**Six-rotor crop-spraying drone, 10 litres**

**Who and why**
- For spraying contractors who treat small, steep or wet fields that a tractor can't enter.
- They fly the machines daily, carry them in a pickup, and repair them in their own workshop.

**Goals**
- Carry and spray 10 litres (10 kg) per flight.
- Deliver up to 2 L/min, evenly, over a strip at least 3.5 m wide.
- Fly at least 8 minutes on one charge with a full tank.
- One person refills it and changes batteries without tools.

**Limits**
- Take-off mass: 25 kg, the legal limit of the class.
- Full-power lift: twice that take-off weight.
- Power in a loaded hover, pump running: about 3.25 kW, to suit field generators.
- Packed by hand, without tools and with blades attached, it fits a pickup bed 1.1 m wide between the wheel arches.

**Must work with**
- The 6-cell lithium packs that customers own: 22.2 V, 14 Ah, 25C, 72 × 190 × 60 mm, 1.7 kg. Supply is 44.4 V.

**Use and environment**
- Spray chemicals, dust, rain and hosing down. Electronics to IP56.
- A full-load landing at 1 m/s on one side of the landing gear leaves nothing bent.
- Damaged blades, legs and arms can be replaced with hand tools.

**Business**
- 200 a year.
- Build cost about €4,000 without batteries, for a selling price near €9,000. Tooling must pay back at this volume.
- Processes and suppliers are open.

The designer's answer:

**1. What 25 kg asks of each rotor**

At 25 kg a rotor carries 25 × 9.81 / 6 = 41 N in a hover. Twice the weight is 82 N. That load sizes the arms, hinges and blades; the 1 m/s landing sizes the gear and the plate above it.

**2. Propeller size follows from the batteries**

One pair of packs in series gives 44.4 V and 622 Wh. A second pair would add 3.4 kg, which the mass limit forbids.

- A 635 mm propeller needs 297 W of ideal power at 41 N. With a figure of merit of 0.65 and 88% electrical efficiency, six take 3.1 kW. The pump adds up to 0.15 kW.
- A 500 mm propeller would need 4.1 kW in all. At 85% discharge that is 7.7 minutes, too short.
- A larger one would lengthen and weigh down the arms.

The rotors stand 702 mm from the centre and from each other, so neighbouring tips clear by 67 mm.

**3. Direct drive**

A hover takes 456 W at 3,400 rpm, or 1.3 N m. Full power takes about 1,300 W at 4,800 rpm, or 2.6 N m. A 140 rpm/V outrunner rated at 1.5 N m and 3 N m peak does this without gears, which would be one more thing to wear in dust. The six draw about 200 A at full power. The packs allow 350 A, and the battery plugs 150 A steadily and 300 A for ten seconds.

We buy stators, magnet rings and 6901 bearings, and make the base, bell and shaft. A retainer carries the 82 N lift into the lower bearing; with it off, the motor comes apart for new bearings.

**4. Arms that fold halfway out**

Open, the aircraft sweeps 2.04 m. Arms that pull off would mean breaking power plugs and hoses on every trip, so they fold.

- A hinge at the hub's edge, 170 mm out, would carry 82 N × 0.53 m = 44 N m.
- At 385 mm the moment is 82 × 0.317 = 26 N m. A 117 degree fold brings each tube's end to its neighbour's hinge, where a nylon clip catches it.

With the blades laid back, the farthest point is 465 mm from the centre.

**5. A lock that doesn't depend on the operator's grip**

A draw latch across a 32 mm joint would need about 26 / 0.032 = 810 N of lasting preload. Instead a threaded sleeve covers the joint as a splint. Two close lands on each half, which bear about 18 mm apart, carry the moment as 1.4 kN across, even when the sleeve is barely tight. Seven turns free it, and it slides clear, 42 mm in all. An O-ring drags on the last turns against vibration.

**6. Aluminium tube and sheet, for cost**

The arms are 32 × 0.8 mm tube in 6061-T6. At the root clamp's outer face, 82 N × 0.554 m bends them to 76 MPa, against a yield of 276. Carbon tube with a 1 mm wall would save about 0.2 kg over six arms, but the cost target decides for aluminium.

The hub is two 2 mm plates held 38 mm apart by the root clamps. Each clamp turns its arm's moment into forces of about 0.9 and 1.0 kN, 51 mm apart. The lower plate carries the leg sockets, so it is 7075-T6, as are the 20 × 1 mm legs and skids.

**7. Liquid low, electronics above it**

Any leak from a tank on top of the hub would run onto the electronics. Ours hangs between the splayed legs. Its tail carries the filler 219 mm behind the centre, clear of the canopy and inside the rotor discs' inner edge at 384 mm. The batteries lie on the tank. With straps and plugs undone, they lift over 10 mm stops and slide out forward.

**8. Spraying from the arms**

A separate boom would add mass and need folding too. Four arms already span the width, so drop tubes hang from them, with the outer tips about 1.4 m apart. Each tip is turned so that its fan lies across the line of flight. At 2 L/min each 110-015 tip passes 0.5 L/min at about 2.2 bar; the pump gives 5 L/min and 3.5 bar.

**9. Leads, hoses and sealing**

- Battery plus and minus run side by side, so that their fields cancel at the compass.
- Arm leads run inside the tubes and through the hinges. They are 14 AWG, enough for 12 A in a hover and 33 A for seconds at full power; 12 AWG would add about 0.13 kg over the six arms. A loose coil in each stub gives the length that folding takes.
- Hoses run under the arms and flex at the hinges.
- Edge seals, root collars, bungs and grommets close the hub. A membrane vent serves the barometer. The speed controllers are potted under finned lids beside the motors.

**Making, at 200 a year**

- Laser-cut sheet: hub plates, deck, motor plates, blade caps, battery tray, pump bracket; the tank rails are also bent, so they are 5052-H32. A change costs no tool.
- Vacuum-formed ABS: canopy and lower shell. The tools are cheap; the walls need draft.
- Rotationally moulded HDPE: tank. Necks and threaded bosses are spin-welded on.
- Injection-moulded PA6-GF30: blades (2,400 a year, half of each hand) and skid tees (1,600); whether that repays their moulds isn't shown yet.
- One 6063-T6 extrusion, sawn and milled: both halves of the motor mount.
- Turned and milled 6061-T6: hinges, sleeves, root clamps, motor bases and bells, leg sockets.
- Sawn and drilled aluminium tube: arms, legs, skids, brace, drop tubes.
- Sintered PA12: fold clips, whose ring and jaws lie askew.
- Bought: pump, nozzles, fittings, hoses, controllers, avionics, plugs and fasteners.

**Assembly**

1. Screw posts, distribution board and root clamps to the lower plate.
2. Build each motor and arm on the bench. Draw the leads through before the cross bolts go in.
3. Push in the arms, fit locating screws and bungs, plug in, and close with the upper plate.
4. Add lower shell, leg sockets and legs.
5. Fit pump and tray to the tank, then hang it between the legs; add brace and skids.
6. Fit drop tubes and hoses; leak test with water.
7. Fit avionics, canopy, propellers and batteries.

**Service**

Blades change as matched pairs, with their cap's two screws. A leg is held by pinch screws and by the screws and bolt of its skid tee. An arm comes out as a unit, by reversing step 3 with canopy and deck off; a spraying arm's hose is unplugged first.

**Check against the brief**

- 10 litres: met by the tank, whose level mark is at 10 litres, but missed in flight: the mass limit allows about 9.6.
- 25 kg: missed. The estimate is 14.9 kg with batteries, so 24.9 kg full, but leads bring it to about 25.4. Until mass comes out, the legal fill is about 9.6 litres. A further 0.4 kg, plus what the fuses below add, must go before release, which also brings lift and hover power to their limits, with nothing to spare: from the tank's wall, motor mounts and battery leads, to be reworked, and by carbon arm tubes if the costing bears them.
- Twice the weight: 492 N against 490 N at 25 kg; thrust to be tested. At 25.4 kg the ratio is 1.97, a miss.
- Hover power: 3.26 kW at 25 kg, but about 3.34 kW at 25.4. Missed by about 0.1 kW with a full tank; to be tested.
- 8 minutes: about 9.5 at 25.4 kg and 85% discharge; to be tested.
- 2 L/min: within the pump's rating, but to be tested at the tips, as are the 3.5 m strip and its evenness.
- 1.1 m folded: met, 0.93 m. Only friction holds the blades back, so six red hook-and-loop straps, which aren't in the model yet, are to come with the aircraft: on the road each ties a pair of blades loosely to its arm, and they come off before flight.
- Refill and battery change without tools: met. The whip aerial swings up to let the right pack out.
- Customers' packs: met for size and voltage; the bay is 4 mm longer than a pack. Packs with other plugs need ours fitted.
- IP56: to be tested, and for the electronics only. The motors run open to cool and drain.
- Spray chemicals: resistance not shown. The tank is HDPE and the seals of its ports are FKM, but the polyurethane hoses, ABS shells, EPDM seals and aluminium drop tubes must be soaked in the sprays to be used, and their material changed if they swell, crack or corrode.
- Landing: to be tested. The estimate is 435 MPa in the lower plate, against 470. It bends first in a harder landing, and changing it means stripping the hub.
- Hand-tool repair: met for blades and legs. Arm tubes are bonded to their hinges, so they are replaced as assemblies.
- Cost: not costed. Aluminium in place of carbon, formed shells and laser-cut plates serve it, but the €4,000 build and the tooling's payback have to be worked out from quotes before release.

One more trade-off: the motors' supply has no fuse, because a blown one would drop the aircraft, but a shorted lead could then burn. Before release each arm needs its own fuse, and each pack a slower one that opens only where a short would stop all motors anyway. Still to be tested are their ratings, since a pack's protection board could cut off before an arm's fuse opens, and a landing with a full tank on five rotors, which may not hold the heading. The model doesn't yet include the further mass savings or these fuses: it still has the heavier tank, motor mounts, battery leads and aluminium arm tubes, and no fuses in the motors' supply.

design.py (build123d, millimetres) builds the pieces and their assembly, and ends with product, the parts list, where each made piece names the folder of its shop programs. Its other words: bodies: what moves as one, the first standing still; joins: how the copies of a body hold; joints: a tree, each at 0 in the pose drawn; stops: copies that meet at the end of a range; followers: pushed along until they touch; cables: drawn only; order: each copy with the way it comes from, and how far; show: about six seconds of the product at work; limbs: a latch, tab or flap that bends as part of its piece; carries: the load of its use; yearly: how many are made in a year; spec: the ratings, loads, sizes and flows of such a product; drives: what moves each axis; tools: tool points with their payload; balances: it walks, flies, swims or balances. Part 1 of 4:

FILE: design.py
"""Six-rotor crop sprayer with folding arms, a 10 litre tank and four drop nozzles."""

import functools
import math

from build123d import *


# ---- layout: heights in the hub and on the arms count from the plane of the arms' axes
ARM_Z, ROTOR_R, HINGE_R = 516, 702, 385
ARMS = ["right", "rear right", "rear left", "left", "front left", "front right"]  # 60 degrees apart from +x
ARM_STEP = 360 / len(ARMS)
PROP_ANGLES = [71, 143, 45, 99, 128, 89]
CLOCKWISE, ANTICLOCKWISE, SPRAYING = [0, 2, 4], [1, 3, 5], [0, 3, 4, 5]

# ---- metric threads
PITCH = {3: 0.5, 4: 0.7, 5: 0.8, 6: 1, 12: 1.5}
TAP_DRILL = {3: 2.5, 4: 3.3, 5: 4.2, 6: 5}
CLEAR = {3: 3.4, 4: 4.5, 12: 12.2}
GLUE_GAP, TIGHT, STRETCH = 0.1, 0.08, 1.03  # play for glue, interference of plastic press fits, and how far soft sleeves are stretched on

# ---- hub frame
TUBE_D, TUBE_WALL = 32, 0.8
TUBE_BORE, LOCATING_HOLE = TUBE_D - 2 * TUBE_WALL, 3.1
PLATE_T, PLATE_ARM, PLATE_SIDE = 2, 152, 146
CLAMP_H, CLAMP_W, CLAMP_T, CLAMP_SCREW_Y, CLAMP_TAP, SLIT = 19, 48, 7, 20, 8, 3
CLAMP_RS, CLAMP_WAIST_D, CLAMP_SHOULDER, CLAMP_BORE = (94, 145), 34.5, 1.5, TUBE_D + 0.04
BUNG_R = CLAMP_RS[0] - CLAMP_T / 2
STUB_R = BUNG_R + CLAMP_SHOULDER
BUNG_FLANGE, BUNG_L, BUNG_WALL = (34, 2), 7, 1.8
DECK_Z = CLAMP_H + PLATE_T
HATCH_R, DECK_R, SPOKE_W, DECK_SCREW_R, DECK_STRIP_YS, CLINCH_D = 83, 40, 14, 75, (-66, 48), 4.2
POST_R, POST_W, POST_NOSE_Z, POST_TAP = 140, 10, 6, 10
ACCESS_D, ARM_WINDOW_D = 40, 36
BOARD_R, BOARD_CORNER_R, BOARD_T, BOARD_LIFT, BOARD_HOLE_R = 58, 60, 1.6, 6, 57
BOARD_HOLE_ANGLES = (30, 150, 210, 330)
BOARD_TOP = -CLAMP_H + BOARD_LIFT + BOARD_T
BATTERY_PAD_X, BATTERY_PAD_D, BATTERY_LEAD_D, PUMP_LEAD_D, ARM_LEAD_D, SIGNAL_LEAD_D = 8, 5.5, 6.5, 5, 3.5, 2.5
BATTERY_LEAD_Y, PAIR_PITCH = -12, 7  # plus and minus lie side by side all the way, so that their fields cancel at the compass
GROMMET_D, GROMMET_BORE, ENTRY_D, ENTRY_BORE = 12, 8, 30, 26  # with its slit grommet out, each hole passes its lead's plug
AERIAL_HOLE = 6.6  # SMA bulkhead jack, 1/4-36
PUMP_LEAD_AT, MODULE_LEAD_AT, AERIAL_AT = (0, -112), (0, 95), (32, -133)
BATTERY_LEAD_AT = (0, BATTERY_LEAD_Y)
LEAD_HOLES = [(BATTERY_LEAD_AT, ENTRY_D), (PUMP_LEAD_AT, GROMMET_D)]
XT60, XT30 = (16, 16, 8), (13, 10, 5)  # length, width and height of the Amass sockets
XT60_PINS, XT30_PINS = (BOARD_R - 15.4, 7.2, 2.7), (BOARD_CORNER_R - 11, 5, 1.9)  # their pins' distance from the middle, pitch and hole
BUNG_LEAD_ZS, BUNG_LEAD_PITCH = (BOARD_TOP + XT60[2] / 2, 7), 6  # the arm's pair of 14 AWG silicone leads and its signal lead

# ---- canopy and lower shell
CANOPY_ARM, CANOPY_SIDE, CANOPY_DRAFT, CANOPY_WALL = 165, 159, 3, 1.8
APRON_Z, SKIRT_Z, DOME_Z, DOME_R, CANOPY_EDGE_R = -35, -12, 62, 400, 8
RIDGE_Z, RIDGE_W, RIDGE_YS, RIDGE_R = 86, 25, (-22, 35), 5
RIDGE_FOOT, RIDGE_FLANK, BROW = (42, -128, 47), (51, 62), (-160, 25)
RIB_Z, RIB_R, RIB_SECTION_R, RIB_ARC = 69, 310, 110, 58
SHELL_RIM_Z, SHELL_FLOOR_Z, SHELL_INSET, SHELL_DRAFT, SHELL_WALL = -8, -33, 2.6, 20, 1.6
COLLAR_D, COLLAR_RS, COLLAR_FLANGE = 38, (155, 166), (43, 2)
RIM_SEAL_ZS, RIM_SEAL_INSETS, RIM_SEAL_PRESS = (SHELL_RIM_Z - 3, SHELL_RIM_Z + 1.5), (0.9, 6.4), 0.3
HUB_VENT_AT, HUB_VENT_HOLE, HUB_VENT_D, HUB_VENT_T = (0, HATCH_R), 30, 40, 0.5  # under a window of the lower plate
WINDOW_ROOM, LEG_SEAL_T, LEG_SEAL_LAP, LEG_SEAL_GRIP = 1.5, 2, 6, 0.4

# ---- arm hinge; x counts outward from the pivot
PIVOT_Y, KNUCKLE_R, KNUCKLE_PLAY, FOLD = 11.5, 6, 0.3, 117  # a folded arm's end snaps into the clip on its neighbour's hinge
PIN_D, PIN_PLAY, PIN_L, PIN_THREAD, PIN_HEAD, PIN_KEY = 5, 0.2, 19.5, 8, (8, 4), (4, 2.5)
DISC, DISC_H, DISC_ROOM = (10, 5.2, 0.5), 0.6, 1  # DIN 2093 A10, 0.75 free
TONGUE_T, TONGUE_RELIEF, FORK_RELIEF, RELIEF_R = 12, 14, 16.5, 3.2
LOCK_D, LOCK_PITCH, LOCK_TRAVEL, LOCK_THREAD_XS = 40, 1.5, 42, (-14, -5)
PILOT_D, SEAT_D, LIP_D, SLEEVE_PLAY = 41, 38, 35, 0.08  # the sleeve's three bores, and what the hinge's lands are smaller by
PILOT_X, CONE_X, CONE_ANGLE, LIP_LAND_X = -16.5, 8, 15, 24
SOCKET_D, SOCKET_X, FORK_END, TONGUE_END = 34.6, 18, -46, 70
SLEEVE_D, SLEEVE_XS, NUT_XS, NUT_RELIEF = 45, (-22, 20), (-15, -6.5), 3
FLUTES, FLUTE_D, FLUTE_DEPTH, FLUTE_L = 18, 6, 1, 23
DRAG_RING, DRAG_X, DRAG_GROOVE_D, DRAG_GROOVE_W = (34.5, 1.5), 17, 37.6, 2  # O-ring, bore and cord
CROSS_BOLT_XS = (-39, SLEEVE_XS[1] + LOCK_TRAVEL + 2.75)  # the outer head stops the sleeve
HARNESS_D, HARNESS_Y, BUSH_WALL = 19, -5, 0.6  # the bush passes an XT60 plug, 17.3 across its corners
COIL_R, COIL_PITCH, COIL_START, COIL_QUARTERS = 11, 60, 130, 11  # the leads' spare length in the stub: 85 mm, of which folding takes 37
FOLD_RING_D, FOLD_RING_W, FOLD_RING_PLAY, STALK_YS, STALK_H = 40, 11, 0.3, (-32, -26), 13
JAW_XS, JAW_T, JAW_ROOT, JAW_WRAP, JAW_LIP_D, JAW_SWING = (-9, -1), 4, 25, 120, 5, 7  # from the folded tube's end; the jaws let it go at about 17 N

# ---- motor mount; x counts outward from the rotor's axis
TUBE_END = 36
SADDLE_L, SADDLE_H, SADDLE_W, LUG_W, LUG_Z, SPLIT = 46, 19.5, (37, 35), 51, 5.5, 0.5
LUG_GAP, LUG_GAP_Y = 28, 19
MOUNT_SCREWS = [(x, y) for x in (-19, 19) for y in (-22, 22)]
MOTOR_PCD, MOTOR_SCREW_Z, MOTOR_SCREW_SINK_D = 35, 16, 8
DOWEL_X, DOWEL_D, DOWEL_L, DOWEL_SEAT = 18, 3, 6, 2.98
MOTOR_PLATE_T, MOTOR_PLATE_W, MOTOR_PLATE_XS = 2, 44, (-118, 26)
MOTOR_Z = SADDLE_H + MOTOR_PLATE_T
ESC_X, ESC_SIZE = -79, (56, 34, 11)
COVER_SIZE, COVER_R, COVER_SCREWS, COVER_TAP = (74, 42, 13), 4, [(-33, -18), (33, 18)], 8
COVER_WALL, COVER_BAY_W = 1.5, 28
FIN_H, FIN_GAP, FIN_PITCH, FIN_GAPS = 3, 4, 5.5, 7
LEAD_NOTCH = (12, 5)
LEAD_SLOT_X, LEAD_SLOT, LINER_WALL, LINER_Z, LINER_COLLAR = -86, (42, 16), 1.2, 12, 2

# ---- motor; z counts from the underside of its base
MOTOR_D, BASE_D, BASE_T, BASE_FOOT_D = 78, 74, 6.5, 46
BOSS_D, BOSS_Z, BOSS_BORE = 28, 27, 21
BEARING_BORE, BEARING_D, BEARING_W, INNER_RING_D = 12, 24, 6, 15.8  # 6901-2RS C3, with rubber seals and the greater clearance that two tight rings need
BEARING_ZS, BEARING_SEATS, JOURNAL_D = (3, BOSS_Z - BEARING_W), (BEARING_D - 0.01, BEARING_D + 0.02), BEARING_BORE + 0.01  # K7 below, H7 above, k5 shaft
PRELOAD_GAP, SPACER_D, SHAFT_SHORT = 0.8, 15, 0.5
STATOR_D, STACK_Z, STACK_H, SLOTS, POLES, AIR_GAP = 70, 10, 15, 24, 28, 0.5
RING_WALL, RING_Z, BELL_Z, BELL_TOP, HUB_D, HUB_Z = 1.5, 7, 29, 33, 38, 35
BASE_VENT_R, BASE_VENT_D, BASE_VENT_ARC, BASE_VENT_ANGLES = 28.5, 10, 24, (0, 60, 120, 240, 300)
BELL_VENT_R, BELL_VENT_W, BELL_VENT_ARC, BELL_VENTS, BELL_WEB = 28, 5, 28, 6, 2.5
SHAFT_PRESS, SHAFT_HEAD_D, SHAFT_HEAD_H, RETAINER_T = 0.04, 16, 3, 2

# ---- propeller
PROP_D, PROP_PITCH, BLADE_PIVOT_R = 635, 224, 20
BLADE_SWING = (130.6, 136.2)  # back and forward, until the blade meets its partner's eye
HOLDER_T, HOLDER_END_R, HOLDER_SCREW_Y, HOLDER_BORE = 6, 9, 13, SHAFT_HEAD_D + 0.05
HOLDER_SINK_D, HOLDER_FLOOR = 8, 3.8
BLADE_POST_D, BLADE_POST_CHAMFER, BLADE_SCREW_D, PIVOT_HOLE = 12, 0.3, 5, 5.1
BLADE_WASHER_T, BLADE_SPRING_H, EYE_R, EYE_T, EYE_BORE, BLADE_CAP_T = 0.5, 0.7, 15, 6.5, BLADE_POST_D + 0.2, 2
BLADE_POST_L = EYE_T + 2 * BLADE_WASHER_T + BLADE_SPRING_H
BLADE_Z = HUB_Z + HOLDER_T + BLADE_WASHER_T + EYE_T / 2
BLADE_POSTS = [(-BLADE_PIVOT_R, 0), (BLADE_PIVOT_R, 0)]
BLADE_TIP = PROP_D / 2 - BLADE_PIVOT_R
# distance from the pivot, leading and trailing edge, thickness, share of the full twist
BLADE_ROWS = [(9, 12, -12, 6, 0), (21, 12, -12, 6, 0), (32, 13, -16.5, 5.8, 0.2), (45, 15.5, -25, 5.2, 0.5), (62, 19, -33, 4.6, 0.78),
              (82, 21, -37, 4.4, 0.95), (105, 21, -37, 4.2, 1), (135, 20, -35, 3.9, 1), (170, 18, -32, 3.6, 1), (205, 16, -28, 3.2, 1),
              (240, 13, -24, 2.8, 1), (268, 10, -20, 2.4, 1), (286, 6, -17, 2, 1), (BLADE_TIP, 0, -13, 1.6, 1)]
# place along the chord, and the shares of the thickness above and below it
AIRFOIL = [(0.03, 0.3, 0.14), (0.12, 0.58, 0.2), (0.3, 0.8, 0.2), (0.55, 0.7, 0.16), (0.8, 0.42, 0.12), (0.96, 0.16, 0.08)]

# ---- drop tube; z counts along it from the underside of the mount
RAKE, DROP_D, DROP_WALL = 4, 12, 1
DROP_FLANGE_D, DROP_FLANGE_Z, DROP_NECK_D, DROP_SOCKET_D, DROP_SOCKET_ZS = 34, -4, 19, 16, (-66, -42)
DROP_SCREW_Y, CAP_TAP, DROP_PORT_Z, DROP_PORT_X, DROP_BORE = 13, 16, -15, -8, 6
NOZZLE_Z, NOZZLE_SOCKET, NOZZLE_NUT, VALVE_Z, TIP_Z = -163, 14, (22, 11), -26, -48
HOSE_D, MAIN_HOSE_D, HOSE_WALL, HOSE_GRIP = 8, 10, 1.5, 10
HOSE_Z, CLIP_W, CLIP_WALL, CLIP_RS = -31, 6, 2, (462, 560)

# ---- landing gear; in a leg's frame z runs up the leg from the skid's axis and x points outward
TRACK, SKID_L, GEAR_D, GEAR_WALL, SPLAY, LEG_Y = 560, 410, 20, 1, 20, 62
FOAM_D, FOAM_L = 30, 115
SKID_Z = FOAM_D / 2
LEG_TOP = (ARM_Z - DECK_Z - SKID_Z) / math.cos(math.radians(SPLAY))
LEG_START, SOCKET_FLOOR, SOCKET_L, SOCKET_SCREW_XS = GEAR_D / 2, 18, 46, (-13, 7)
RING_D, EAR_W, EAR_X, PINCH_X, PINCH_Z, SOCKET_THROAT, CLAMP_THROAT = 25, 12, -23, -18, -36, 6.5, 3.2
LEG_BORE, LEG_LEAD_IN = GEAR_D + 0.1, 0.5  # the anodised stock tube slides to the socket's floor by hand
SAW_D, SAW_W, SAW_AT = 40, 1.5, (-28, -30)  # the slit ends just short of that floor, so that the pinch screw closes the bore on the leg
LEG_CLAMP_H, TANK_CLAMP_Z, BRACE_CLAMP_Z = 14, 285, 180
BRACE_D, BRACE_WALL, BRACE_END, BRACE_PLUG_D = 12, 1, 6, 9.8
TEE_D, TEE_L, TEE_H, TEE_SPLIT, TEE_WEB, TEE_SCREW, TEE_BOSS = 27, 46, 42, 0.3, 3.5, 17.5, (7, 10)
TEE_BOLT_Y, TEE_BOLT_BOSS = 33, (9, 14)
RAIL_T, RAIL_X, RAIL_EAR, RAIL_SCREW_Y, RAIL_SCREW_ZS = 2.5, -24.6, 12, 34, (52, 92)
RAIL_SCREWS = [(-RAIL_SCREW_Y, RAIL_SCREW_ZS[0]), (RAIL_SCREW_Y, RAIL_SCREW_ZS[0]), (0, RAIL_SCREW_ZS[1])]

# ---- tank; z counts from its widest line
TANK_Z, TANK_WALL, TANK_R = 300, 3, 26
TANK_TOP, TANK_FLOOR, TANK_FLOOR_W, TANK_FLOOR_YS = 98, -112, 88, (-121, 5)
TANK_NOSE, NOSE_W, SIDE_YS, NOSE_LEAN, CORNER_LEANS = -189, 84, (-116, 50), 19, (20, 31)
TANK_TAIL, TAIL_Z, TAIL_W, TAIL_LEAN, TAIL_CORNER_LEANS = 305, 58, 56, 10, (14, 54)  # the tail carries the filler out from under the hub
FILLER_SLOPE_Y, FILLER_LEAN = 180, 14  # the tail's top falls away from here, so that the neck leans outward and spills run off behind
FILL_MARK_Z, FILL_MARK_Y, FILL_MARK_SIZE, FILL_MARK_DEPTH = 57, 130, (60, 8, 3), 0.5  # a ledge in each flank at the level of 10 litres
CHANNEL_Z, CHANNEL_W, CHANNEL_END, CHANNEL_FLARE, CHANNEL_R, CHANNEL_EDGE_R = 76, 82, 90, 28, 8, 7
FILLER_Y, FILLER_D, OUTLET_Y, OUTLET_D, NECK_WALL, NECK_FLANGE = 219, 60, -62, 42, 6, (5, 3)  # spin-weld necks
NECK_H, NECK_PITCH, NECK_THREAD, GASKET_T, CAP_WALL, CAP_H, CAP_ROOF = 20, 3, 13, 2, 4, 18, 4
PORT_NUT_H, PORT_STUD, PORT_CORD, FITTING_CORD, RING_SQUEEZE = 5, 10, 1.5, 1, 0.2
GROOVE_R, GROOVE_DEPTH, GROOVE_SPAN = 12, 3, (24, 52)
INSERT_D, INSERT_L, INSERT_THREAD, INSERT_FLANGE_D, INSERT_FLANGE_T = 10, 11, 10.5, 18, 2  # spin-weld bosses for moulded-in inserts
LEG_TO_TANK = -RAIL_X + RAIL_T + INSERT_FLANGE_T
TANK_SIDE = TRACK / 2 - (TANK_Z - SKID_Z) * math.tan(math.radians(SPLAY)) - LEG_TO_TANK / math.cos(math.radians(SPLAY))
PUMP_LEAN = math.degrees(math.atan2(TANK_FLOOR_YS[0] - TANK_NOSE, -TANK_FLOOR))
PUMP_DOWN, BRACKET_SIZE, PUMP_D, PUMP_ZS, PUMP_PORT_Z = 38, (76, 54, 3), 50, (-47, 56), -32
BRACKET_SCREWS = [(x, z) for x in (-31, 31) for z in (-16, 16)]
PUMP_SCREWS = [(x, z) for x in (-14, 14) for z in (-18, 18)]

# ---- batteries
PACK_SIZE, PACK_Y, TRAY_T, TRAY_MARGIN, PAD_T = (72, 190, 60), -30, 2, 18, 2
STRAP_W, STRAP_T, STRAP_YS = 25, 1.2, (-50, 50)
STOP_SIZE, STOP_R, STOP_SINK, STOP_FLOOR, STOP_CHAMFER, PACK_ROOM = (34, 14, 10), 4, 8, 5, 2, 4
STOPS_AT = [(x * PACK_SIZE[0] / 2, y * (PACK_SIZE[1] + PACK_ROOM + STOP_SIZE[1]) / 2) for y in (-1, 1) for x in (-1, 1)]

# ---- bought units
FLIGHT_SIZE, MODULE_SIZE, HUB_SIZE, RADIO_SIZE, GNSS_H = (62, 42, 17), (44, 28, 13), (36, 26, 11), (40, 24, 11), 46
SIGNAL_PLUG, SIGNAL_PLUG_DEPTH, PORT_PITCH = (8, 6, 4), 3, 7.5
PLUG_L, FITTING_L, ELBOW_Z, PUMP_PORTS, VALVE_XS = 9, 18, 12, 66, (11, 20)
BATTERY_PLUG_SIZE, BATTERY_PLUG_PITCH = (26, 13, 46), 12
TIE_W, TIE_T = 2.5, 1.1
AERIAL_DROP, AERIAL_REACH, WHIP_L, COIL_ZS = 6, 42, 262, (-113, -77)
WHIP_LEAN, WHIP_ROLL, KNUCKLE_D, KNUCKLE_W = 14, 6, 12, 6
SWIVEL = Pos(0, -AERIAL_REACH, -AERIAL_DROP) * Rot(0, -WHIP_ROLL, 0)
WHIP = SWIVEL * Rot(-WHIP_LEAN, 0, 0)

UP = (Align.CENTER, Align.CENTER, Align.MIN)
DOWN = (Align.CENTER, Align.CENTER, Align.MAX)


def polar(radius, degrees):
    return radius * math.cos(math.radians(degrees)), radius * math.sin(math.radians(degrees))


def tan(degrees):
    return math.tan(math.radians(degrees))


MOTOR_SCREWS = [polar(MOTOR_PCD / 2, 45 + 90 * k) for k in range(4)]
BOARD_HOLES = [polar(BOARD_HOLE_R, angle) for angle in BOARD_HOLE_ANGLES]
DECK_SCREWS = [polar(DECK_SCREW_R, angle) for angle in BOARD_HOLE_ANGLES]
LEG_TOP_X = TRACK / 2 - LEG_TOP * math.sin(math.radians(SPLAY))
LEG_SIDES = [(0, -LEG_Y), (0, LEG_Y), (180, LEG_Y), (180, -LEG_Y)]  # front right, rear right, front left, rear left
LEG_WINDOWS = [Rot(0, 0, turn) * Pos(LEG_TOP_X + (SHELL_WALL - SHELL_FLOOR_Z - DECK_Z) * tan(SPLAY), y) for turn, y in LEG_SIDES]
SOCKET_SCREWS = [Rot(0, 0, turn) * Pos(LEG_TOP_X + x, y) for turn, y in LEG_SIDES for x in SOCKET_SCREW_XS]
CLAMP_SCREWS = [Rot(0, 0, ARM_STEP * k) * Pos(r, side * CLAMP_SCREW_Y) for k in range(6) for r in CLAMP_RS for side in (-1, 1)]
CANOPY_SCREW = Pos(0, -CANOPY_SIDE, 0) * Rot(90 - CANOPY_DRAFT, 0, 0)
SOCKET_TOP = Rot(0, SPLAY, 0)  # the lower plate's underside, in the leg socket's frame
DROP_TOP = Rot(0, RAKE, 0)  # the mount's underside, in the drop mount's frame
DROP_FRAME = Pos(0, 0, -SADDLE_H) * Rot(0, -RAKE, 0)
PUMP_FRAME = Pos(0, TANK_NOSE, 0) * Rot(PUMP_LEAN, 0, 0) * Pos(0, 0, -PUMP_DOWN)  # on the tank, y into its wall
TRAY_FRAME = Pos(0, PACK_Y, CHANNEL_Z)
FILLER_AT = Pos(0, FILLER_Y, TANK_TOP - (FILLER_Y - FILLER_SLOPE_Y) * tan(FILLER_LEAN)) * Rot(-FILLER_LEAN, 0, 0)
OUTLET_AT = Pos(0, OUTLET_Y, TANK_FLOOR) * Rot(0, 180, 0)
INSERTS_AT = (
    [Rot(0, 0, turn) * Pos(TRACK / 2, y, SKID_Z - TANK_Z) * Rot(0, -SPLAY, 0) * Pos(-LEG_TO_TANK, 0, TANK_CLAMP_Z + z) * Rot(0, 90, 0)
     for turn in (0, 180) for y, z in RAIL_SCREWS]
    + [PUMP_FRAME * Pos(x, 0, z) * Rot(90, 0, 0) for x, z in BRACKET_SCREWS]
    + [TRAY_FRAME * Pos(x, y) for x, y in STOPS_AT])
TANK_HOLES = [(FILLER_AT, FILLER_D - NECK_WALL), (OUTLET_AT, OUTLET_D - NECK_WALL), *[(at, INSERT_D) for at in INSERTS_AT]]


# ================================================================ shared features

def turned(profile):
    """A solid of revolution about z from (radius, z) corners."""
    with BuildPart() as part:
        with BuildSketch(Plane.XZ):
            Polygon(*profile, align=None)
        revolve(axis=Axis.Z)
    return part.part


def turned_along_x(profile):
    """A solid of revolution about x from (radius, x) corners."""
    with BuildPart() as part:
        with BuildSketch():
            Polygon(*[(x, r) for r, x in profile], align=None)
        revolve(axis=Axis.X)
    return part.part


def drill_depth(size, depth):
    return depth + 3 * PITCH[size]


@functools.cache
def tapped_hole(size, depth):
    """What a blind tapped hole takes away below z = 0."""
    core, floor = TAP_DRILL[size] / 2, -drill_depth(size, depth)
    return turned([(0, 2), (size / 2, 2), (size / 2, -depth), (core, -depth), (core, floor), (0, floor - core * tan(31))])


def vent_slots(radius, width, arc, angles):
    with BuildSketch() as slots:
        for angle in angles:
            with BuildLine(mode=Mode.PRIVATE):
                middle = CenterArc((0, 0), radius, angle - arc / 2, arc)
            SlotArc(middle, width)
    return slots.sketch


def twelve_sided(to_arm, to_side, corner):
    """The hub's outline: a flat toward each arm and a longer one between them."""
    with BuildSketch() as outline:
        RegularPolygon(to_arm, 6, major_radius=False, rotation=30)
        RegularPolygon(to_side, 6, major_radius=False, mode=Mode.INTERSECT)
        fillet(outline.vertices(), corner)
    return outline.sketch


def facet(a, b, c, inside):
    """The plane through three points, facing away from a fourth."""
    a, b, c = Vector(a), Vector(b), Vector(c)
    normal = (b - a).cross(c - a).normalized()
    return Plane(a, z_dir=normal if normal.dot(a - Vector(inside)) > 0 else -normal)


def trimmed(planes, inset):
    """A block trimmed to planes, and to their mirror images across x = 0."""
    with BuildPart() as part:
        Box(1000, 1000, 1000)
        for plane in planes:
            (x, y, z), (u, v, w) = plane.origin, plane.z_dir
            for side in (1, -1) if abs(u) > 1e-6 else (1,):
                split(bisect_by=Plane((side * x, y, z), z_dir=(side * u, v, w)).offset(-inset), keep=Keep.BOTTOM)
    return part.part


def faceted(planes, inset, radius):
    """The same block with all edges rounded."""
    with BuildPart() as part:
        add(trimmed(planes, inset))
        fillet(part.edges(), radius - inset)
    return part.part


def tube(d, wall, length):
    with BuildPart() as part:
        with BuildSketch(Plane.YZ):
            Circle(d / 2)
            Circle(d / 2 - wall, mode=Mode.SUBTRACT)
        extrude(amount=length)
    return part.part


def o_ring(bore, cord):
    return Torus((bore + cord) / 2, cord / 2)


def ring(outer, inner, height):
    return turned([(inner / 2, 0), (outer / 2, 0), (outer / 2, height), (inner / 2, height)])


# ================================================================ canopy and lower shell

@functools.cache
def canopy_form(inset, bottom=APRON_Z):
    """The canopy as a solid, smaller all round by inset: a drafted skirt, a dome, a ridge and a low rib to the side arms."""
    grow = -bottom * tan(CANOPY_DRAFT) - inset
    (foot_x, foot_y, foot_z), (flank_x, flank_z), (front, rear) = RIDGE_FOOT, RIDGE_FLANK, RIDGE_YS
    tail_y, inside = front + rear - foot_y, (0, 0, 50)
    ridge = [facet((0, 0, RIDGE_Z), (1, 0, RIDGE_Z), (0, 1, RIDGE_Z), inside),
             facet((0, 0, 10), (1, 0, 10), (0, 1, 10), inside),
             facet((0, front, RIDGE_Z), (1, front, RIDGE_Z), (0, foot_y, foot_z), inside),
             facet((0, rear, RIDGE_Z), (1, rear, RIDGE_Z), (0, tail_y, foot_z - 12), inside),
             facet((0, foot_y, foot_z), (1, foot_y, foot_z), (0, *BROW), inside),
             facet((RIDGE_W, front, RIDGE_Z), (flank_x, front, flank_z), RIDGE_FOOT, inside),
             facet((RIDGE_W, rear, RIDGE_Z), (flank_x, rear, flank_z), (foot_x, tail_y, foot_z - 12), inside),
             facet((0, 150, 0), (1, 150, 0), (0, 140, 40), inside),
             facet((0, -153, 0), (1, -153, 0), (0, -151, 40), inside),
             facet((95, 0, 0), (95, 1, 0), (85, 0, 50), inside)]
    with BuildPart() as part:
        with BuildSketch(Plane.XY.offset(bottom)):
            add(twelve_sided(CANOPY_ARM + grow, CANOPY_SIDE + grow, 20 + grow))
        extrude(amount=DOME_Z + 10 - bottom, taper=CANOPY_DRAFT)
        with Locations((0, 0, DOME_Z - DOME_R)):
            Sphere(DOME_R - inset, rotation=(0, 90, 0), mode=Mode.INTERSECT)
        fillet([e for e in part.edges() if e.bounding_box().min.Z > 0], CANOPY_EDGE_R - inset)
        with BuildSketch(Plane(Pos(0, 0, RIB_Z - RIB_R) * Rot(0, -RIB_ARC / 2, 0) * Plane.YZ.location)):
            with BuildLine():
                crown = CenterArc((0, RIB_R - RIB_SECTION_R), RIB_SECTION_R - inset, 90 - RIB_ARC / 2, RIB_ARC)
                Line(crown @ 0, crown @ 1)
            make_face()
        revolve(axis=Axis((0, 0, RIB_Z - RIB_R), (0, 1, 0)), revolution_arc=RIB_ARC)
        add(faceted(ridge, inset, RIDGE_R))
    return part.part


def make_canopy():
    with BuildPart() as part:
        add(canopy_form(0))
        add(canopy_form(CANOPY_WALL, APRON_Z - 1), mode=Mode.SUBTRACT)
        for k in range(6):
            with BuildSketch(Plane.YZ.rotated((0, 0, ARM_STEP * k)).offset(CANOPY_ARM - 10)):
                Circle(COLLAR_D / 2)
                Rectangle(COLLAR_D, 50, align=(Align.CENTER, Align.MAX))
            extrude(amount=20, mode=Mode.SUBTRACT)
        with BuildSketch(Plane.XY.offset(SKIRT_Z)):  # the skirt is short at the sides
            for side in (1, -1):
                Polygon((0, 0), *[polar(side * 250, angle) for angle in (-ARM_STEP, 0, ARM_STEP)], align=None)
        extrude(amount=-50, mode=Mode.SUBTRACT)
        with Locations(CANOPY_SCREW, Rot(0, 0, 180) * CANOPY_SCREW):
            Cylinder(CLEAR[4] / 2, 10, mode=Mode.SUBTRACT)
    return part.part


@functools.cache
def shell_form(inset, top=SHELL_RIM_Z):
    """The lower shell as a solid, smaller all round by inset."""
    grow = (top - SHELL_RIM_Z) * tan(SHELL_DRAFT) - SHELL_INSET - inset / math.cos(math.radians(SHELL_DRAFT))
    with BuildPart() as part:
        with BuildSketch(Plane(origin=(0, 0, top), x_dir=(1, 0, 0), z_dir=(0, 0, -1))):
            add(twelve_sided(CANOPY_ARM + grow, CANOPY_SIDE + grow, 26 + grow))
        extrude(amount=top - SHELL_FLOOR_Z + SHELL_WALL - inset, taper=SHELL_DRAFT)
        fillet(part.edges().group_by(Axis.Z)[0], 6 - inset)
    return part.part


def socket_section(grow, corner):
    """A leg socket where it slants through the shell's floor, larger all round by grow."""
    stretch = 1 / math.cos(math.radians(SPLAY))
    with BuildSketch() as section:
        SlotOverall(RING_D * stretch + 2 * grow, RING_D + 2 * grow)
        Rectangle(grow - EAR_X * stretch, EAR_W + 2 * grow, align=(Align.MAX, Align.CENTER))
        fillet(section.vertices().group_by(Axis.X)[1], SOCKET_THROAT - min(grow, WINDOW_ROOM))
        fillet(section.vertices().group_by(Axis.X)[0], corner)
    return section.sketch


def shell_windows():
    with BuildSketch() as windows:
        with Locations(*LEG_WINDOWS):
            add(socket_section(WINDOW_ROOM, 3.2))
    return windows.sketch


def leg_seal_outline():
    with BuildSketch() as seal:
        add(socket_section(LEG_SEAL_LAP, LEG_SEAL_LAP))
        add(socket_section(-LEG_SEAL_GRIP, 0.6), mode=Mode.SUBTRACT)
    return seal.sketch


def make_leg_seal():
    """Stuck under the shell's window; its lip grips the leg socket."""
    with BuildPart() as part:
        extrude(leg_seal_outline(), LEG_SEAL_T)
    return part.part


def make_rim_seal():
    """A length of edge seal on the lower shell's rim, from one root collar to the next; the canopy's skirt squeezes it."""
    low, high = RIM_SEAL_ZS
    with BuildPart() as part:
        with BuildSketch(Plane.XY.offset(low)):
            for inset, mode in zip(RIM_SEAL_INSETS, (Mode.ADD, Mode.SUBTRACT)):
                add(twelve_sided(CANOPY_ARM - inset, CANOPY_SIDE - inset, (20 if mode == Mode.ADD else 26) - inset), mode=mode)
            Polygon((0, 0), (250, 0), polar(250, ARM_STEP), align=None, mode=Mode.INTERSECT)
        extrude(amount=high - low)
        add(shell_form(0) - shell_form(SHELL_WALL, SHELL_RIM_Z + 1), mode=Mode.SUBTRACT)
        for k in range(2):
            with BuildSketch(Plane.YZ.rotated((0, 0, ARM_STEP * k)).offset(CANOPY_ARM - 20)):
                Circle(COLLAR_D / 2 - RIM_SEAL_PRESS)
            extrude(amount=30, mode=Mode.SUBTRACT)
    return part.part


def make_hub_vent():
    """Stuck inside the shell's floor; keeps spray out and lets the barometer feel the outside air."""
    with BuildPart() as part:
        Cylinder(HUB_VENT_D / 2, HUB_VENT_T, align=UP)
    return part.part


def make_lower_shell():
    with BuildPart() as part:
        add(shell_form(0))
        add(shell_form(SHELL_WALL, SHELL_RIM_Z + 1), mode=Mode.SUBTRACT)
        for k in range(6):
            with BuildSketch(Plane.YZ.rotated((0, 0, ARM_STEP * k)).offset(CANOPY_ARM - 20)):
                Circle(COLLAR_D / 2)
            extrude(amount=30, mode=Mode.SUBTRACT)
        with BuildSketch():
            add(shell_windows())
            with Locations(*BOARD_HOLES):
                Circle(CLEAR[3] / 2)
            for at, d in (*LEAD_HOLES, (AERIAL_AT, AERIAL_HOLE), (HUB_VENT_AT, HUB_VENT_HOLE)):
                with Locations(at):
                    Circle(d / 2)
        extrude(amount=-50, mode=Mode.SUBTRACT)
    return part.part


# ================================================================ tank

def tank_facets():
    """The planes that bound the tank's right half; the last two are the tail's flank and belly."""
    inside, (front, rear), (floor_front, floor_rear) = (0, 0, 0), SIDE_YS, TANK_FLOOR_YS
    planes = [facet((0, 0, TANK_TOP), (1, 0, TANK_TOP), (0, 1, TANK_TOP), inside),
              facet((0, 0, TANK_FLOOR), (1, 0, TANK_FLOOR), (0, 1, TANK_FLOOR), inside),
              facet((TANK_SIDE, 0, 0), (TANK_SIDE, 1, 0), (TANK_SIDE - tan(SPLAY), 0, 1), inside),
              facet((TANK_SIDE, 0, 0), (TANK_SIDE, 1, 0), (TANK_FLOOR_W, 0, TANK_FLOOR), inside),
              facet((0, TANK_NOSE, 0), (1, TANK_NOSE, 0), (0, TANK_NOSE + tan(NOSE_LEAN), 1), inside),
              facet((0, TANK_NOSE, 0), (1, TANK_NOSE, 0), (0, floor_front, TANK_FLOOR), inside),
              facet((0, FILLER_SLOPE_Y, TANK_TOP), (1, FILLER_SLOPE_Y, TANK_TOP), (0, FILLER_SLOPE_Y + 1, TANK_TOP - tan(FILLER_LEAN)), inside),
              facet((0, TANK_TAIL, TAIL_Z), (1, TANK_TAIL, TAIL_Z), (0, TANK_TAIL - tan(TAIL_LEAN), TAIL_Z + 1), inside),
              facet((0, TANK_TAIL, TAIL_Z), (1, TANK_TAIL, TAIL_Z), (0, floor_rear, TANK_FLOOR), inside)]
    for end, side_y, leans in (((NOSE_W, TANK_NOSE, 0), front, CORNER_LEANS), ((TAIL_W, TANK_TAIL, TAIL_Z), rear, TAIL_CORNER_LEANS)):
        a, b = Vector(end), Vector(TANK_SIDE, side_y, 0)
        inward = -facet(a, b, a + Vector(0, 0, 1), inside).z_dir
        planes += [facet(a, b, a + inward * tan(lean) + Vector(0, 0, way), inside) for lean, way in zip(leans, (1, -1))]
    return planes


@functools.cache
def tank_form(inset):
    """The tank as a closed solid, smaller all round by inset."""
    planes = tank_facets()
    flank = planes[-2]
    mark = Plane(flank.intersect(Axis((0, FILL_MARK_Y, FILL_MARK_Z), (1, 0, 0))), flank.z_dir.cross(Vector(0, 0, 1)), flank.z_dir)
    above, flare = (0, 0, CHANNEL_Z + 10), tan(CHANNEL_FLARE)
    channel = [facet((0, 0, CHANNEL_Z), (1, 0, CHANNEL_Z), (0, 1, CHANNEL_Z), above),
               facet((0, 0, 200), (1, 0, 200), (0, 1, 200), above),
               facet((CHANNEL_W, 0, CHANNEL_Z), (CHANNEL_W, 1, CHANNEL_Z), (CHANNEL_W + flare, 0, CHANNEL_Z + 1), above),
               facet((0, CHANNEL_END, CHANNEL_Z), (1, CHANNEL_END, CHANNEL_Z), (0, CHANNEL_END + flare, CHANNEL_Z + 1), above),
               facet((0, -300, 0), (1, -300, 0), (0, -300, 1), above)]
    trough = faceted(channel, -inset, CHANNEL_R)
    with BuildPart() as part:
        add(trimmed(planes, TANK_R))
        offset(amount=TANK_R - inset, kind=Kind.ARC)
        skins = part.part.shell(), trough.shell()
        add(trough, mode=Mode.SUBTRACT)
        fillet([e for e in part.edges() if max(skin.distance_to(e @ 0.5) for skin in skins) < 0.01], CHANNEL_EDGE_R - inset)
        with Locations(Pos(0, TANK_NOSE, 0) * Rot(-NOSE_LEAN, 0, 0) * Pos(0, GROOVE_DEPTH - GROOVE_R, 0)):
            (low, high), r = GROOVE_SPAN, GROOVE_R + inset
            with BuildPart(mode=Mode.PRIVATE) as groove:
                with Locations((0, 0, low - r)):
                    Cylinder(r, high - low + 2 * r, align=UP, rotation=(0, 0, -90))
                fillet(groove.edges().filter_by(GeomType.CIRCLE), r - 1)
            add(groove.part, mode=Mode.SUBTRACT)
        if not inset:
            with BuildPart(mode=Mode.PRIVATE) as tick:
                with Locations(mark.offset(-FILL_MARK_DEPTH).location * Rot(3 - TAIL_CORNER_LEANS[0], 0, 0)):
                    Box(*FILL_MARK_SIZE, align=(Align.CENTER, Align.MAX, Align.MIN))
                mirror(about=Plane.YZ)
            add(tick.part, mode=Mode.SUBTRACT)
    return part.part


def make_tank():
    with BuildPart() as part:
        add(tank_form(0))
        add(tank_form(TANK_WALL), mode=Mode.SUBTRACT)
        for at, d in TANK_HOLES:
            with Locations(at):
                Cylinder(d / 2, 4 * TANK_WALL, mode=Mode.SUBTRACT)
    return part.part


# ================================================================ propeller blade

def blade_slope(x, twist):
    """The chord's slope for the propeller's pitch, eased off toward the root."""
    return twist * PROP_PITCH / (2 * math.pi * (x + BLADE_PIVOT_R))


def blade_section(x, lead, trail, thick, twist):
    """An airfoil at x. Toward the root it rounds into an ellipse."""
    slope, blend = blade_slope(x, twist), min(1, 1.5 * twist)
    with BuildSketch(Plane.YZ.offset(x)) as section:
        with BuildLine():
            for way, column in ((1, 1), (-1, 2)):
                points = [(lead, lead * slope)]
                for row in AIRFOIL:
                    y, share = lead + (trail - lead) * row[0], blend * row[column] + (1 - blend) * math.sqrt(row[0] * (1 - row[0]))
                    points.append((y, y * slope + way * thick * share))
                Spline(*points, (trail, trail * slope))
        make_face()
    return section.sketch.face()


@functools.cache
def make_blade_ccw():
    """The eye bears twice the 1.8 kN that the blade pulls at full power. Blades are weighed and kept as pairs, within 0.05 g."""
    with BuildPart() as part:
        loft([blade_section(*row) for row in BLADE_ROWS])
        with BuildSketch() as eye:
            SlotCenterPoint((3, 0), (0, 0), 2 * EYE_R)
        extrude(amount=EYE_T / 2, both=True, taper=2)
        Cylinder(EYE_BORE / 2, 2 * EYE_T, mode=Mode.SUBTRACT)
    return part.part


def make_blade_cw():
    with BuildPart() as part:
        add(mirror(make_blade_ccw(), about=Plane.XZ, mode=Mode.PRIVATE))
    return part.part


# ================================================================ hub frame

def lower_plate_outline():
    with BuildSketch() as plate:
        add(twelve_sided(PLATE_ARM, PLATE_SIDE, 10))
        with Locations(*CLAMP_SCREWS, *[Pos(at) for at in (*BOARD_HOLES, (0, -POST_R), (0, POST_R))]):
            Circle(CLEAR[3] / 2, mode=Mode.SUBTRACT)
        with Locations(*SOCKET_SCREWS):
            Circle(CLEAR[4] / 2, mode=Mode.SUBTRACT)
        for at, d in (*LEAD_HOLES, (AERIAL_AT, GROMMET_D)):
            with Locations(at):
                Circle(d / 2, mode=Mode.SUBTRACT)
        with PolarLocations(sum(CLAMP_RS) / 2, 6):
            Circle(ARM_WINDOW_D / 2, mode=Mode.SUBTRACT)
        with PolarLocations(BOARD_R, 6):
            Circle(19, mode=Mode.SUBTRACT)
        with PolarLocations(HATCH_R, 2, 90):
            Circle(ARM_WINDOW_D / 2, mode=Mode.SUBTRACT)
    return plate.sketch


def make_lower_plate():
    with BuildPart() as part:
        extrude(lower_plate_outline(), PLATE_T)
    return part.part


def spokes(start, end):
    with BuildSketch() as bars:
        for angle in BOARD_HOLE_ANGLES:
            with Locations(polar((start + end) / 2, angle)):
                SlotCenterToCenter(end - start, SPOKE_W, rotation=angle)
    return bars.sketch


def upper_plate_outline():
    """The board comes out through the hatch, and a key reaches the leg sockets' screws through four windows."""
    with BuildSketch() as plate:
        add(twelve_sided(PLATE_ARM, PLATE_SIDE, 10))
        Circle(HATCH_R, mode=Mode.SUBTRACT)
        add(spokes(DECK_SCREW_R, HATCH_R + SPOKE_W))
        with Locations(*DECK_SCREWS):
            Circle(CLINCH_D / 2, mode=Mode.SUBTRACT)
        with Locations(*CLAMP_SCREWS, Pos(0, -POST_R), Pos(0, POST_R)):
            Circle(CLEAR[3] / 2, mode=Mode.SUBTRACT)
        with Locations(*[Rot(0, 0, turn) * Pos(LEG_TOP_X + sum(SOCKET_SCREW_XS) / 2, y) for turn, y in LEG_SIDES]):
            Circle(ACCESS_D / 2, mode=Mode.SUBTRACT)
        with Locations(MODULE_LEAD_AT, AERIAL_AT):
            Circle(GROMMET_D / 2, mode=Mode.SUBTRACT)
        with PolarLocations(sum(CLAMP_RS) / 2, 6):
            Circle(ARM_WINDOW_D / 2, mode=Mode.SUBTRACT)
    return plate.sketch


def make_upper_plate():
    with BuildPart() as part:
        extrude(upper_plate_outline(), PLATE_T)
    return part.part


def deck_outline():
    with BuildSketch() as deck:
        Circle(DECK_R)
        add(spokes(DECK_R / 2, DECK_SCREW_R))
        with Locations((0, sum(DECK_STRIP_YS) / 2)):
            RectangleRounded(HUB_SIZE[1], DECK_STRIP_YS[1] - DECK_STRIP_YS[0], 4)
        Circle(15, mode=Mode.SUBTRACT)
        with Locations(*DECK_SCREWS):
            Circle(CLEAR[3] / 2, mode=Mode.SUBTRACT)
    return deck.sketch


def make_deck():
    """Spans the hatch and carries the flight controller."""
    with BuildPart() as part:
        extrude(deck_outline(), PLATE_T)
    return part.part


CLAMP_XS = ((CLAMP_RS[0] - CLAMP_RS[1]) / 2, (CLAMP_RS[1] - CLAMP_RS[0]) / 2)
CLAMP_END = CLAMP_XS[1] + CLAMP_T / 2
CLAMP_INSIDE = [(CLAMP_BORE / 2 + 0.5, CLAMP_END), (CLAMP_BORE / 2, CLAMP_END - 0.5), (CLAMP_BORE / 2, CLAMP_SHOULDER - CLAMP_END),
                (TUBE_BORE / 2, CLAMP_SHOULDER - CLAMP_END), (TUBE_BORE / 2, -CLAMP_END)]
LOCATING_SCREW = Pos(CLAMP_XS[1], -CLAMP_W / 2, 0) * Rot(90, 0, 0)


def clamp_outline():
    with BuildSketch() as outline:
        Rectangle(CLAMP_W, 2 * CLAMP_H)
        chamfer(outline.vertices(), 0.5)
    return outline.sketch


def make_root_clamp():
    """A pair of clamps on one sleeve, which turns the arm's moment into pull and push in the plates. The long screws on the slit side squeeze the tube.

    The stub stops on a shoulder, and the tip of a screw from the side clocks it."""
    with BuildPart() as part:
        for x in CLAMP_XS:
            with BuildSketch(Plane.YZ.offset(x)):
                add(clamp_outline())
            extrude(amount=CLAMP_T / 2, both=True)
        Cylinder(CLAMP_WAIST_D / 2, 2 * CLAMP_XS[1], rotation=(0, 90, 0))
        add(turned_along_x([(0, CLAMP_END), *CLAMP_INSIDE, (0, -CLAMP_END)]), mode=Mode.SUBTRACT)
        Box(2 * CLAMP_END + 2, CLAMP_W, SLIT, align=(Align.CENTER, Align.MIN, Align.CENTER), mode=Mode.SUBTRACT)
        with Locations(LOCATING_SCREW):
            Cylinder(3 / 2, CLAMP_W / 2, align=DOWN, mode=Mode.SUBTRACT)
        with Locations(*[(x, CLAMP_SCREW_Y, 0) for x in CLAMP_XS]):
            Cylinder(CLEAR[3] / 2, CLAMP_H, align=UP, mode=Mode.SUBTRACT)
            Cylinder(3 / 2, CLAMP_H, align=DOWN, mode=Mode.SUBTRACT)
        with Locations(*[Pos(x, -CLAMP_SCREW_Y, 0) * Rot(turn, 0, 0) * Pos(0, 0, CLAMP_H) for x in CLAMP_XS for turn in (0, 180)]):
            add(tapped_hole(3, CLAMP_TAP), mode=Mode.SUBTRACT)
    return part.part


POST_SCREW = Pos(0, POST_R, 0) * CANOPY_SCREW * Pos(0, 0, -CANOPY_WALL)


def post_outline():
    with BuildSketch() as side:
        half, nose = POST_W / 2, POST_SCREW.position.Y
        lean = POST_NOSE_Z * tan(CANOPY_DRAFT)
        Polygon((half, -CLAMP_H), (half, CLAMP_H), (-half, CLAMP_H), (-half, POST_NOSE_Z), (nose + lean, POST_NOSE_Z),
                (nose - lean, -POST_NOSE_Z), (-half, -POST_NOSE_Z), (-half, -CLAMP_H), align=None)
        fillet([v for v in side.vertices() if abs(v.X + half) < 0.01 and abs(v.Y) < CLAMP_H - 1], 3.5)
    return side.sketch


def make_canopy_post():
    """Stands between the plates; its nose lies against the canopy's apron."""
    with BuildPart() as part:
        with BuildSketch(Plane.YZ):
            add(post_outline())
        extrude(amount=POST_W / 2, both=True)
        with Locations(Pos(0, 0, CLAMP_H), Pos(0, 0, -CLAMP_H) * Rot(180, 0, 0)):
            add(tapped_hole(3, CLAMP_TAP), mode=Mode.SUBTRACT)
        with Locations(POST_SCREW):
            add(tapped_hole(4, POST_TAP), mode=Mode.SUBTRACT)
    return part.part


def make_root_collar():
    """Seals the arm where it leaves the shells; z runs along the arm from the flange, and x downward."""
    bore, length, (flange_d, flange_t) = round(TUBE_D / STRETCH) / 2, COLLAR_RS[1] - COLLAR_RS[0], COLLAR_FLANGE
    with BuildPart() as part:
        with BuildSketch():
            Circle(COLLAR_D / 2)
            Rectangle(RIM_SEAL_PRESS - RIM_SEAL_ZS[1], COLLAR_D, align=(Align.MIN, Align.CENTER))  # two shoulders fill the canopy's slot down to the rim seal
            Circle(bore, mode=Mode.SUBTRACT)
        extrude(amount=-length)
        add(turned([(bore, 0), (flange_d / 2, 0), (flange_d / 2 - 1, flange_t), (bore, flange_t + 1)]))
    return part.part


def make_stub_bung():
    """Shuts the hub off from the open hinge and anchors the arm's leads, which are laid in through a knife cut; z runs along the arm."""
    (flange_d, flange_t), skirt = BUNG_FLANGE, round(TUBE_BORE * STRETCH) / 2
    with BuildPart() as part:
        add(turned([(0, -flange_t), (flange_d / 2, -flange_t), (flange_d / 2, 0), (skirt, 0), (skirt, BUNG_L - 1), (skirt - 0.8, BUNG_L),
                    (skirt - BUNG_WALL, BUNG_L), (skirt - BUNG_WALL, 1), (0, 1)]))
        with Locations(*[(-BUNG_LEAD_ZS[0], pole * BUNG_LEAD_PITCH / 2) for pole in (1, -1)]):
            Cylinder(ARM_LEAD_D / 2, 2 * flange_t, mode=Mode.SUBTRACT)
        with Locations((-BUNG_LEAD_ZS[1], 0)):
            Cylinder(SIGNAL_LEAD_D / 2, 2 * flange_t, mode=Mode.SUBTRACT)
    return part.part


def board_outline():
    with BuildSketch() as board:
        RegularPolygon(BOARD_R, 6, major_radius=False, rotation=30)
        RegularPolygon(BOARD_CORNER_R + 3, 6, major_radius=False, mode=Mode.INTERSECT)
    return board.sketch


def make_distribution_board():
    with BuildPart() as part:
        extrude(board_outline(), BOARD_T)
        with BuildSketch():
            with Locations(*BOARD_HOLES):
                Circle(3.2 / 2)
            with Locations((-BATTERY_PAD_X, BATTERY_LEAD_Y), (BATTERY_PAD_X, BATTERY_LEAD_Y)):
                Circle(BATTERY_PAD_D / 2)
            for (radius, pitch, d), count, start in ((XT60_PINS, 6, 0), (XT30_PINS, 2, 90)):
                with PolarLocations(radius, count, start), Locations((0, -pitch / 2), (0, pitch / 2)):
                    Circle(d / 2)
        extrude(amount=BOARD_T, mode=Mode.SUBTRACT)
    return part.part


# ================================================================ arms and hinges

STUB_L = HINGE_R - SOCKET_X - STUB_R
OUTER_L = ROTOR_R + TUBE_END - HINGE_R - SOCKET_X
STUB_HOLE = Pos(CLAMP_RS[1] - STUB_R, -TUBE_D / 2, 0) * Rot(90, 0, 0)
DOWEL_HOLE = Pos(OUTER_L - TUBE_END + DOWEL_X, 0, TUBE_D / 2)


def make_arm_stub():
    with BuildPart() as part:
        add(tube(TUBE_D, TUBE_WALL, STUB_L))
        with Locations((HINGE_R + CROSS_BOLT_XS[0] - STUB_R, 0, 0)):
            Cylinder(CLEAR[3] / 2, 2 * TUBE_D, mode=Mode.SUBTRACT)
        with Locations(STUB_HOLE):  # for the root clamp's locating screw
            Cylinder(LOCATING_HOLE / 2, TUBE_D / 2, mode=Mode.SUBTRACT)
    return part.part


def make_outer_tube():
    with BuildPart() as part:
        add(tube(TUBE_D, TUBE_WALL, OUTER_L))
        with Locations((CROSS_BOLT_XS[1] - SOCKET_X, 0, 0)):
            Cylinder(CLEAR[3] / 2, 2 * TUBE_D, mode=Mode.SUBTRACT)
        with Locations(DOWEL_HOLE):  # for the saddle's dowel
            Cylinder(LOCATING_HOLE / 2, TUBE_D / 2, mode=Mode.SUBTRACT)
        with BuildSketch():  # the harness comes up here
            with Locations((OUTER_L - TUBE_END + LEAD_SLOT_X, 0)):
                SlotOverall(*LEAD_SLOT)
        extrude(amount=TUBE_D, mode=Mode.SUBTRACT)
    return part.part


def on_cone(radius):
    """A point of the cone by which the sleeve draws the tongue."""
    return radius, CONE_X + (SEAT_D / 2 - radius) / tan(CONE_ANGLE)


SOCKET_BORE = (TUBE_D + GLUE_GAP) / 2

PILOT_R, SEAT_R, LIP_R = [(d - SLEEVE_PLAY) / 2 for d in (PILOT_D, SEAT_D, LIP_D)]
FORK_OUTSIDE = [(SEAT_R, KNUCKLE_R), (SEAT_R, LOCK_THREAD_XS[1] + 1), (LOCK_D / 2, LOCK_THREAD_XS[1]), (LOCK_D / 2, LOCK_THREAD_XS[0]),
                (SEAT_R, LOCK_THREAD_XS[0]), (SEAT_R, PILOT_X), (LOCK_D / 2, PILOT_X), (PILOT_R, PILOT_X - 0.5), (PILOT_R, SLEEVE_XS[0]),
                (SOCKET_D / 2, SLEEVE_XS[0] - 2), (SOCKET_D / 2, FORK_END + 0.3), (SOCKET_D / 2 - 0.3, FORK_END)]
FORK_INSIDE = [(SOCKET_BORE + 0.5, FORK_END), (SOCKET_BORE, FORK_END + 0.5), (SOCKET_BORE, -SOCKET_X), (0, -SOCKET_X)]
TONGUE_OUTSIDE = [(SEAT_R, -KNUCKLE_R), on_cone(SEAT_R), on_cone(LIP_R), (LIP_R, LIP_LAND_X), (SOCKET_D / 2, LIP_LAND_X + 2),
                  (SOCKET_D / 2, TONGUE_END - 1.5), (SOCKET_D / 2 - 0.4, TONGUE_END)]
TONGUE_INSIDE = [(SOCKET_BORE + 0.3, TONGUE_END), (SOCKET_BORE, TONGUE_END - 0.3), (SOCKET_BORE, SOCKET_X), (0, SOCKET_X)]
RELIEF_Y = PIVOT_Y - KNUCKLE_R - KNUCKLE_PLAY
FORK_SLOT_ZS = (-TONGUE_T / 2, TONGUE_T / 2 + DISC_ROOM)
PIN_HEAD_HOLE = PIN_HEAD[0] + 0.1


def hinge_half(outside, inside, way, pin_hole, bolt_x):
    """A turned socket with a flat stop face and a round knuckle that points along way."""
    with BuildPart() as part:
        add(turned_along_x([(0, way * KNUCKLE_R), *outside, *inside]))
        with BuildSketch():
            with Locations((way * KNUCKLE_R, 0)):
                Rectangle(2 * KNUCKLE_R, 2 * LOCK_D)
            with Locations((0, PIVOT_Y)):
                Circle(KNUCKLE_R, mode=Mode.SUBTRACT)
        extrude(amount=LOCK_D, both=True, mode=Mode.SUBTRACT)
        with Locations((0, HARNESS_Y, 0)):
            Cylinder(HARNESS_D / 2, 2 * SOCKET_X + 2, rotation=(0, 90, 0), mode=Mode.SUBTRACT)
        with Locations((0, PIVOT_Y, 0)):
            Cylinder(pin_hole / 2, LOCK_D, mode=Mode.SUBTRACT)
        with Locations((bolt_x, 0, 0)):
            Cylinder(CLEAR[3] / 2, LOCK_D, mode=Mode.SUBTRACT)
    return part.part


def make_hinge_fork():
    """The pivot screw is threaded into its lower lug and guided by its head in the upper one."""
    with BuildPart() as part:
        add(hinge_half(FORK_OUTSIDE, FORK_INSIDE, 1, PIN_D, CROSS_BOLT_XS[0]))
        with BuildSketch(Plane.XZ.offset(-RELIEF_Y)):
            with Locations((0, sum(FORK_SLOT_ZS) / 2)):
                RectangleRounded(2 * FORK_RELIEF, FORK_SLOT_ZS[1] - FORK_SLOT_ZS[0], RELIEF_R)
        extrude(amount=-LOCK_D, mode=Mode.SUBTRACT)
        with Locations((0, PIVOT_Y, 0)):
            Cylinder(PIN_HEAD_HOLE / 2, LOCK_D, align=UP, mode=Mode.SUBTRACT)
    return part.part


def make_hinge_tongue():
    """Its eye has play, so that the sleeve centres it and the pivot carries nothing in flight."""
    with BuildPart() as part:
        add(hinge_half(TONGUE_OUTSIDE, TONGUE_INSIDE, -1, PIN_D + PIN_PLAY, CROSS_BOLT_XS[1]))
        for way in (1, -1):
            with BuildSketch(Plane.XY.offset(way * TONGUE_T / 2)):
                with Locations((0, RELIEF_Y + LOCK_D / 2)):
                    RectangleRounded(2 * TONGUE_RELIEF, LOCK_D, RELIEF_R)
            extrude(amount=way * LOCK_D, mode=Mode.SUBTRACT)
    return part.part


PIN_OUTSIDE = [(PIN_D / 2 - 0.6, -PIN_L), (PIN_D / 2, 0.6 - PIN_L), (PIN_D / 2, 0), (PIN_HEAD[0] / 2, 0),
               (PIN_HEAD[0] / 2, PIN_HEAD[1] - 0.6), (PIN_HEAD[0] / 2 - 0.6, PIN_HEAD[1])]
KEY_FLOOR = PIN_HEAD[1] - PIN_KEY[1] - 0.8


def make_pivot_screw():
    """Plain where the tongue turns on it. Its head presses a disc spring on the tongue, and so sets the hinge's friction."""
    with BuildPart() as part:
        add(turned([(0, -PIN_L), *PIN_OUTSIDE, (PIN_KEY[0] / 2 - 0.05, PIN_HEAD[1]), (PIN_KEY[0] / 2 - 0.05, KEY_FLOOR), (0, KEY_FLOOR)]))
        with BuildSketch(Plane.XY.offset(PIN_HEAD[1])):
            RegularPolygon(PIN_KEY[0] / 2, 6, major_radius=False)
        extrude(amount=-PIN_KEY[1], mode=Mode.SUBTRACT)
    return part.part


SLEEVE_OUTSIDE = [(SLEEVE_D / 2 - 0.5, SLEEVE_XS[0]), (SLEEVE_D / 2, SLEEVE_XS[0] + 0.5), (SLEEVE_D / 2, SLEEVE_XS[1] - 0.5), (SLEEVE_D / 2 - 0.5, SLEEVE_XS[1])]
SLEEVE_MOUTH = [(PILOT_D / 2 + 0.5, SLEEVE_XS[0]), (PILOT_D / 2, SLEEVE_XS[0] + 0.5), (PILOT_D / 2, NUT_XS[0])]
SLEEVE_NUT = [(LOCK_D / 2, NUT_XS[0]), (LOCK_D / 2, NUT_XS[1]), (PILOT_D / 2, NUT_XS[1]), (PILOT_D / 2, NUT_XS[1] + NUT_RELIEF)]
SLEEVE_SEAT = [(SEAT_D / 2, NUT_XS[1] + NUT_RELIEF), on_cone(SEAT_D / 2), on_cone(LIP_D / 2), (LIP_D / 2, SLEEVE_XS[1])]
FLUTE_R = SLEEVE_D / 2 - FLUTE_DEPTH + FLUTE_D / 2


def make_lock_sleeve():
    """A splint that screws onto the fork; its cone draws the tongue until the stop faces meet.

    
    The O-ring in its lip bites only for the last five turns, and keeps it from shaking loose."""
    with BuildPart() as part:
        add(turned_along_x(SLEEVE_OUTSIDE + (SLEEVE_MOUTH + SLEEVE_NUT + SLEEVE_SEAT)[::-1]))
        with Locations((DRAG_X, 0, 0)):
            Cylinder(DRAG_GROOVE_D / 2, DRAG_GROOVE_W, rotation=(0, 90, 0), mode=Mode.SUBTRACT)
        with BuildSketch(Plane.YZ.offset(SLEEVE_XS[1])):
            with PolarLocations(FLUTE_R, FLUTES):
                Circle(FLUTE_D / 2)
        extrude(amount=-FLUTE_L, mode=Mode.SUBTRACT)
    return part.part


# the end of the neighbour's folded tube, in the hinge's frame: x along that tube, y the way it swings in
FOLDED_END = Pos(-HINGE_R, 0) * Rot(0, 0, -ARM_STEP) * Pos(HINGE_R, PIVOT_Y) * Rot(0, 0, FOLD) * Pos(SOCKET_X + OUTER_L, -PIVOT_Y)
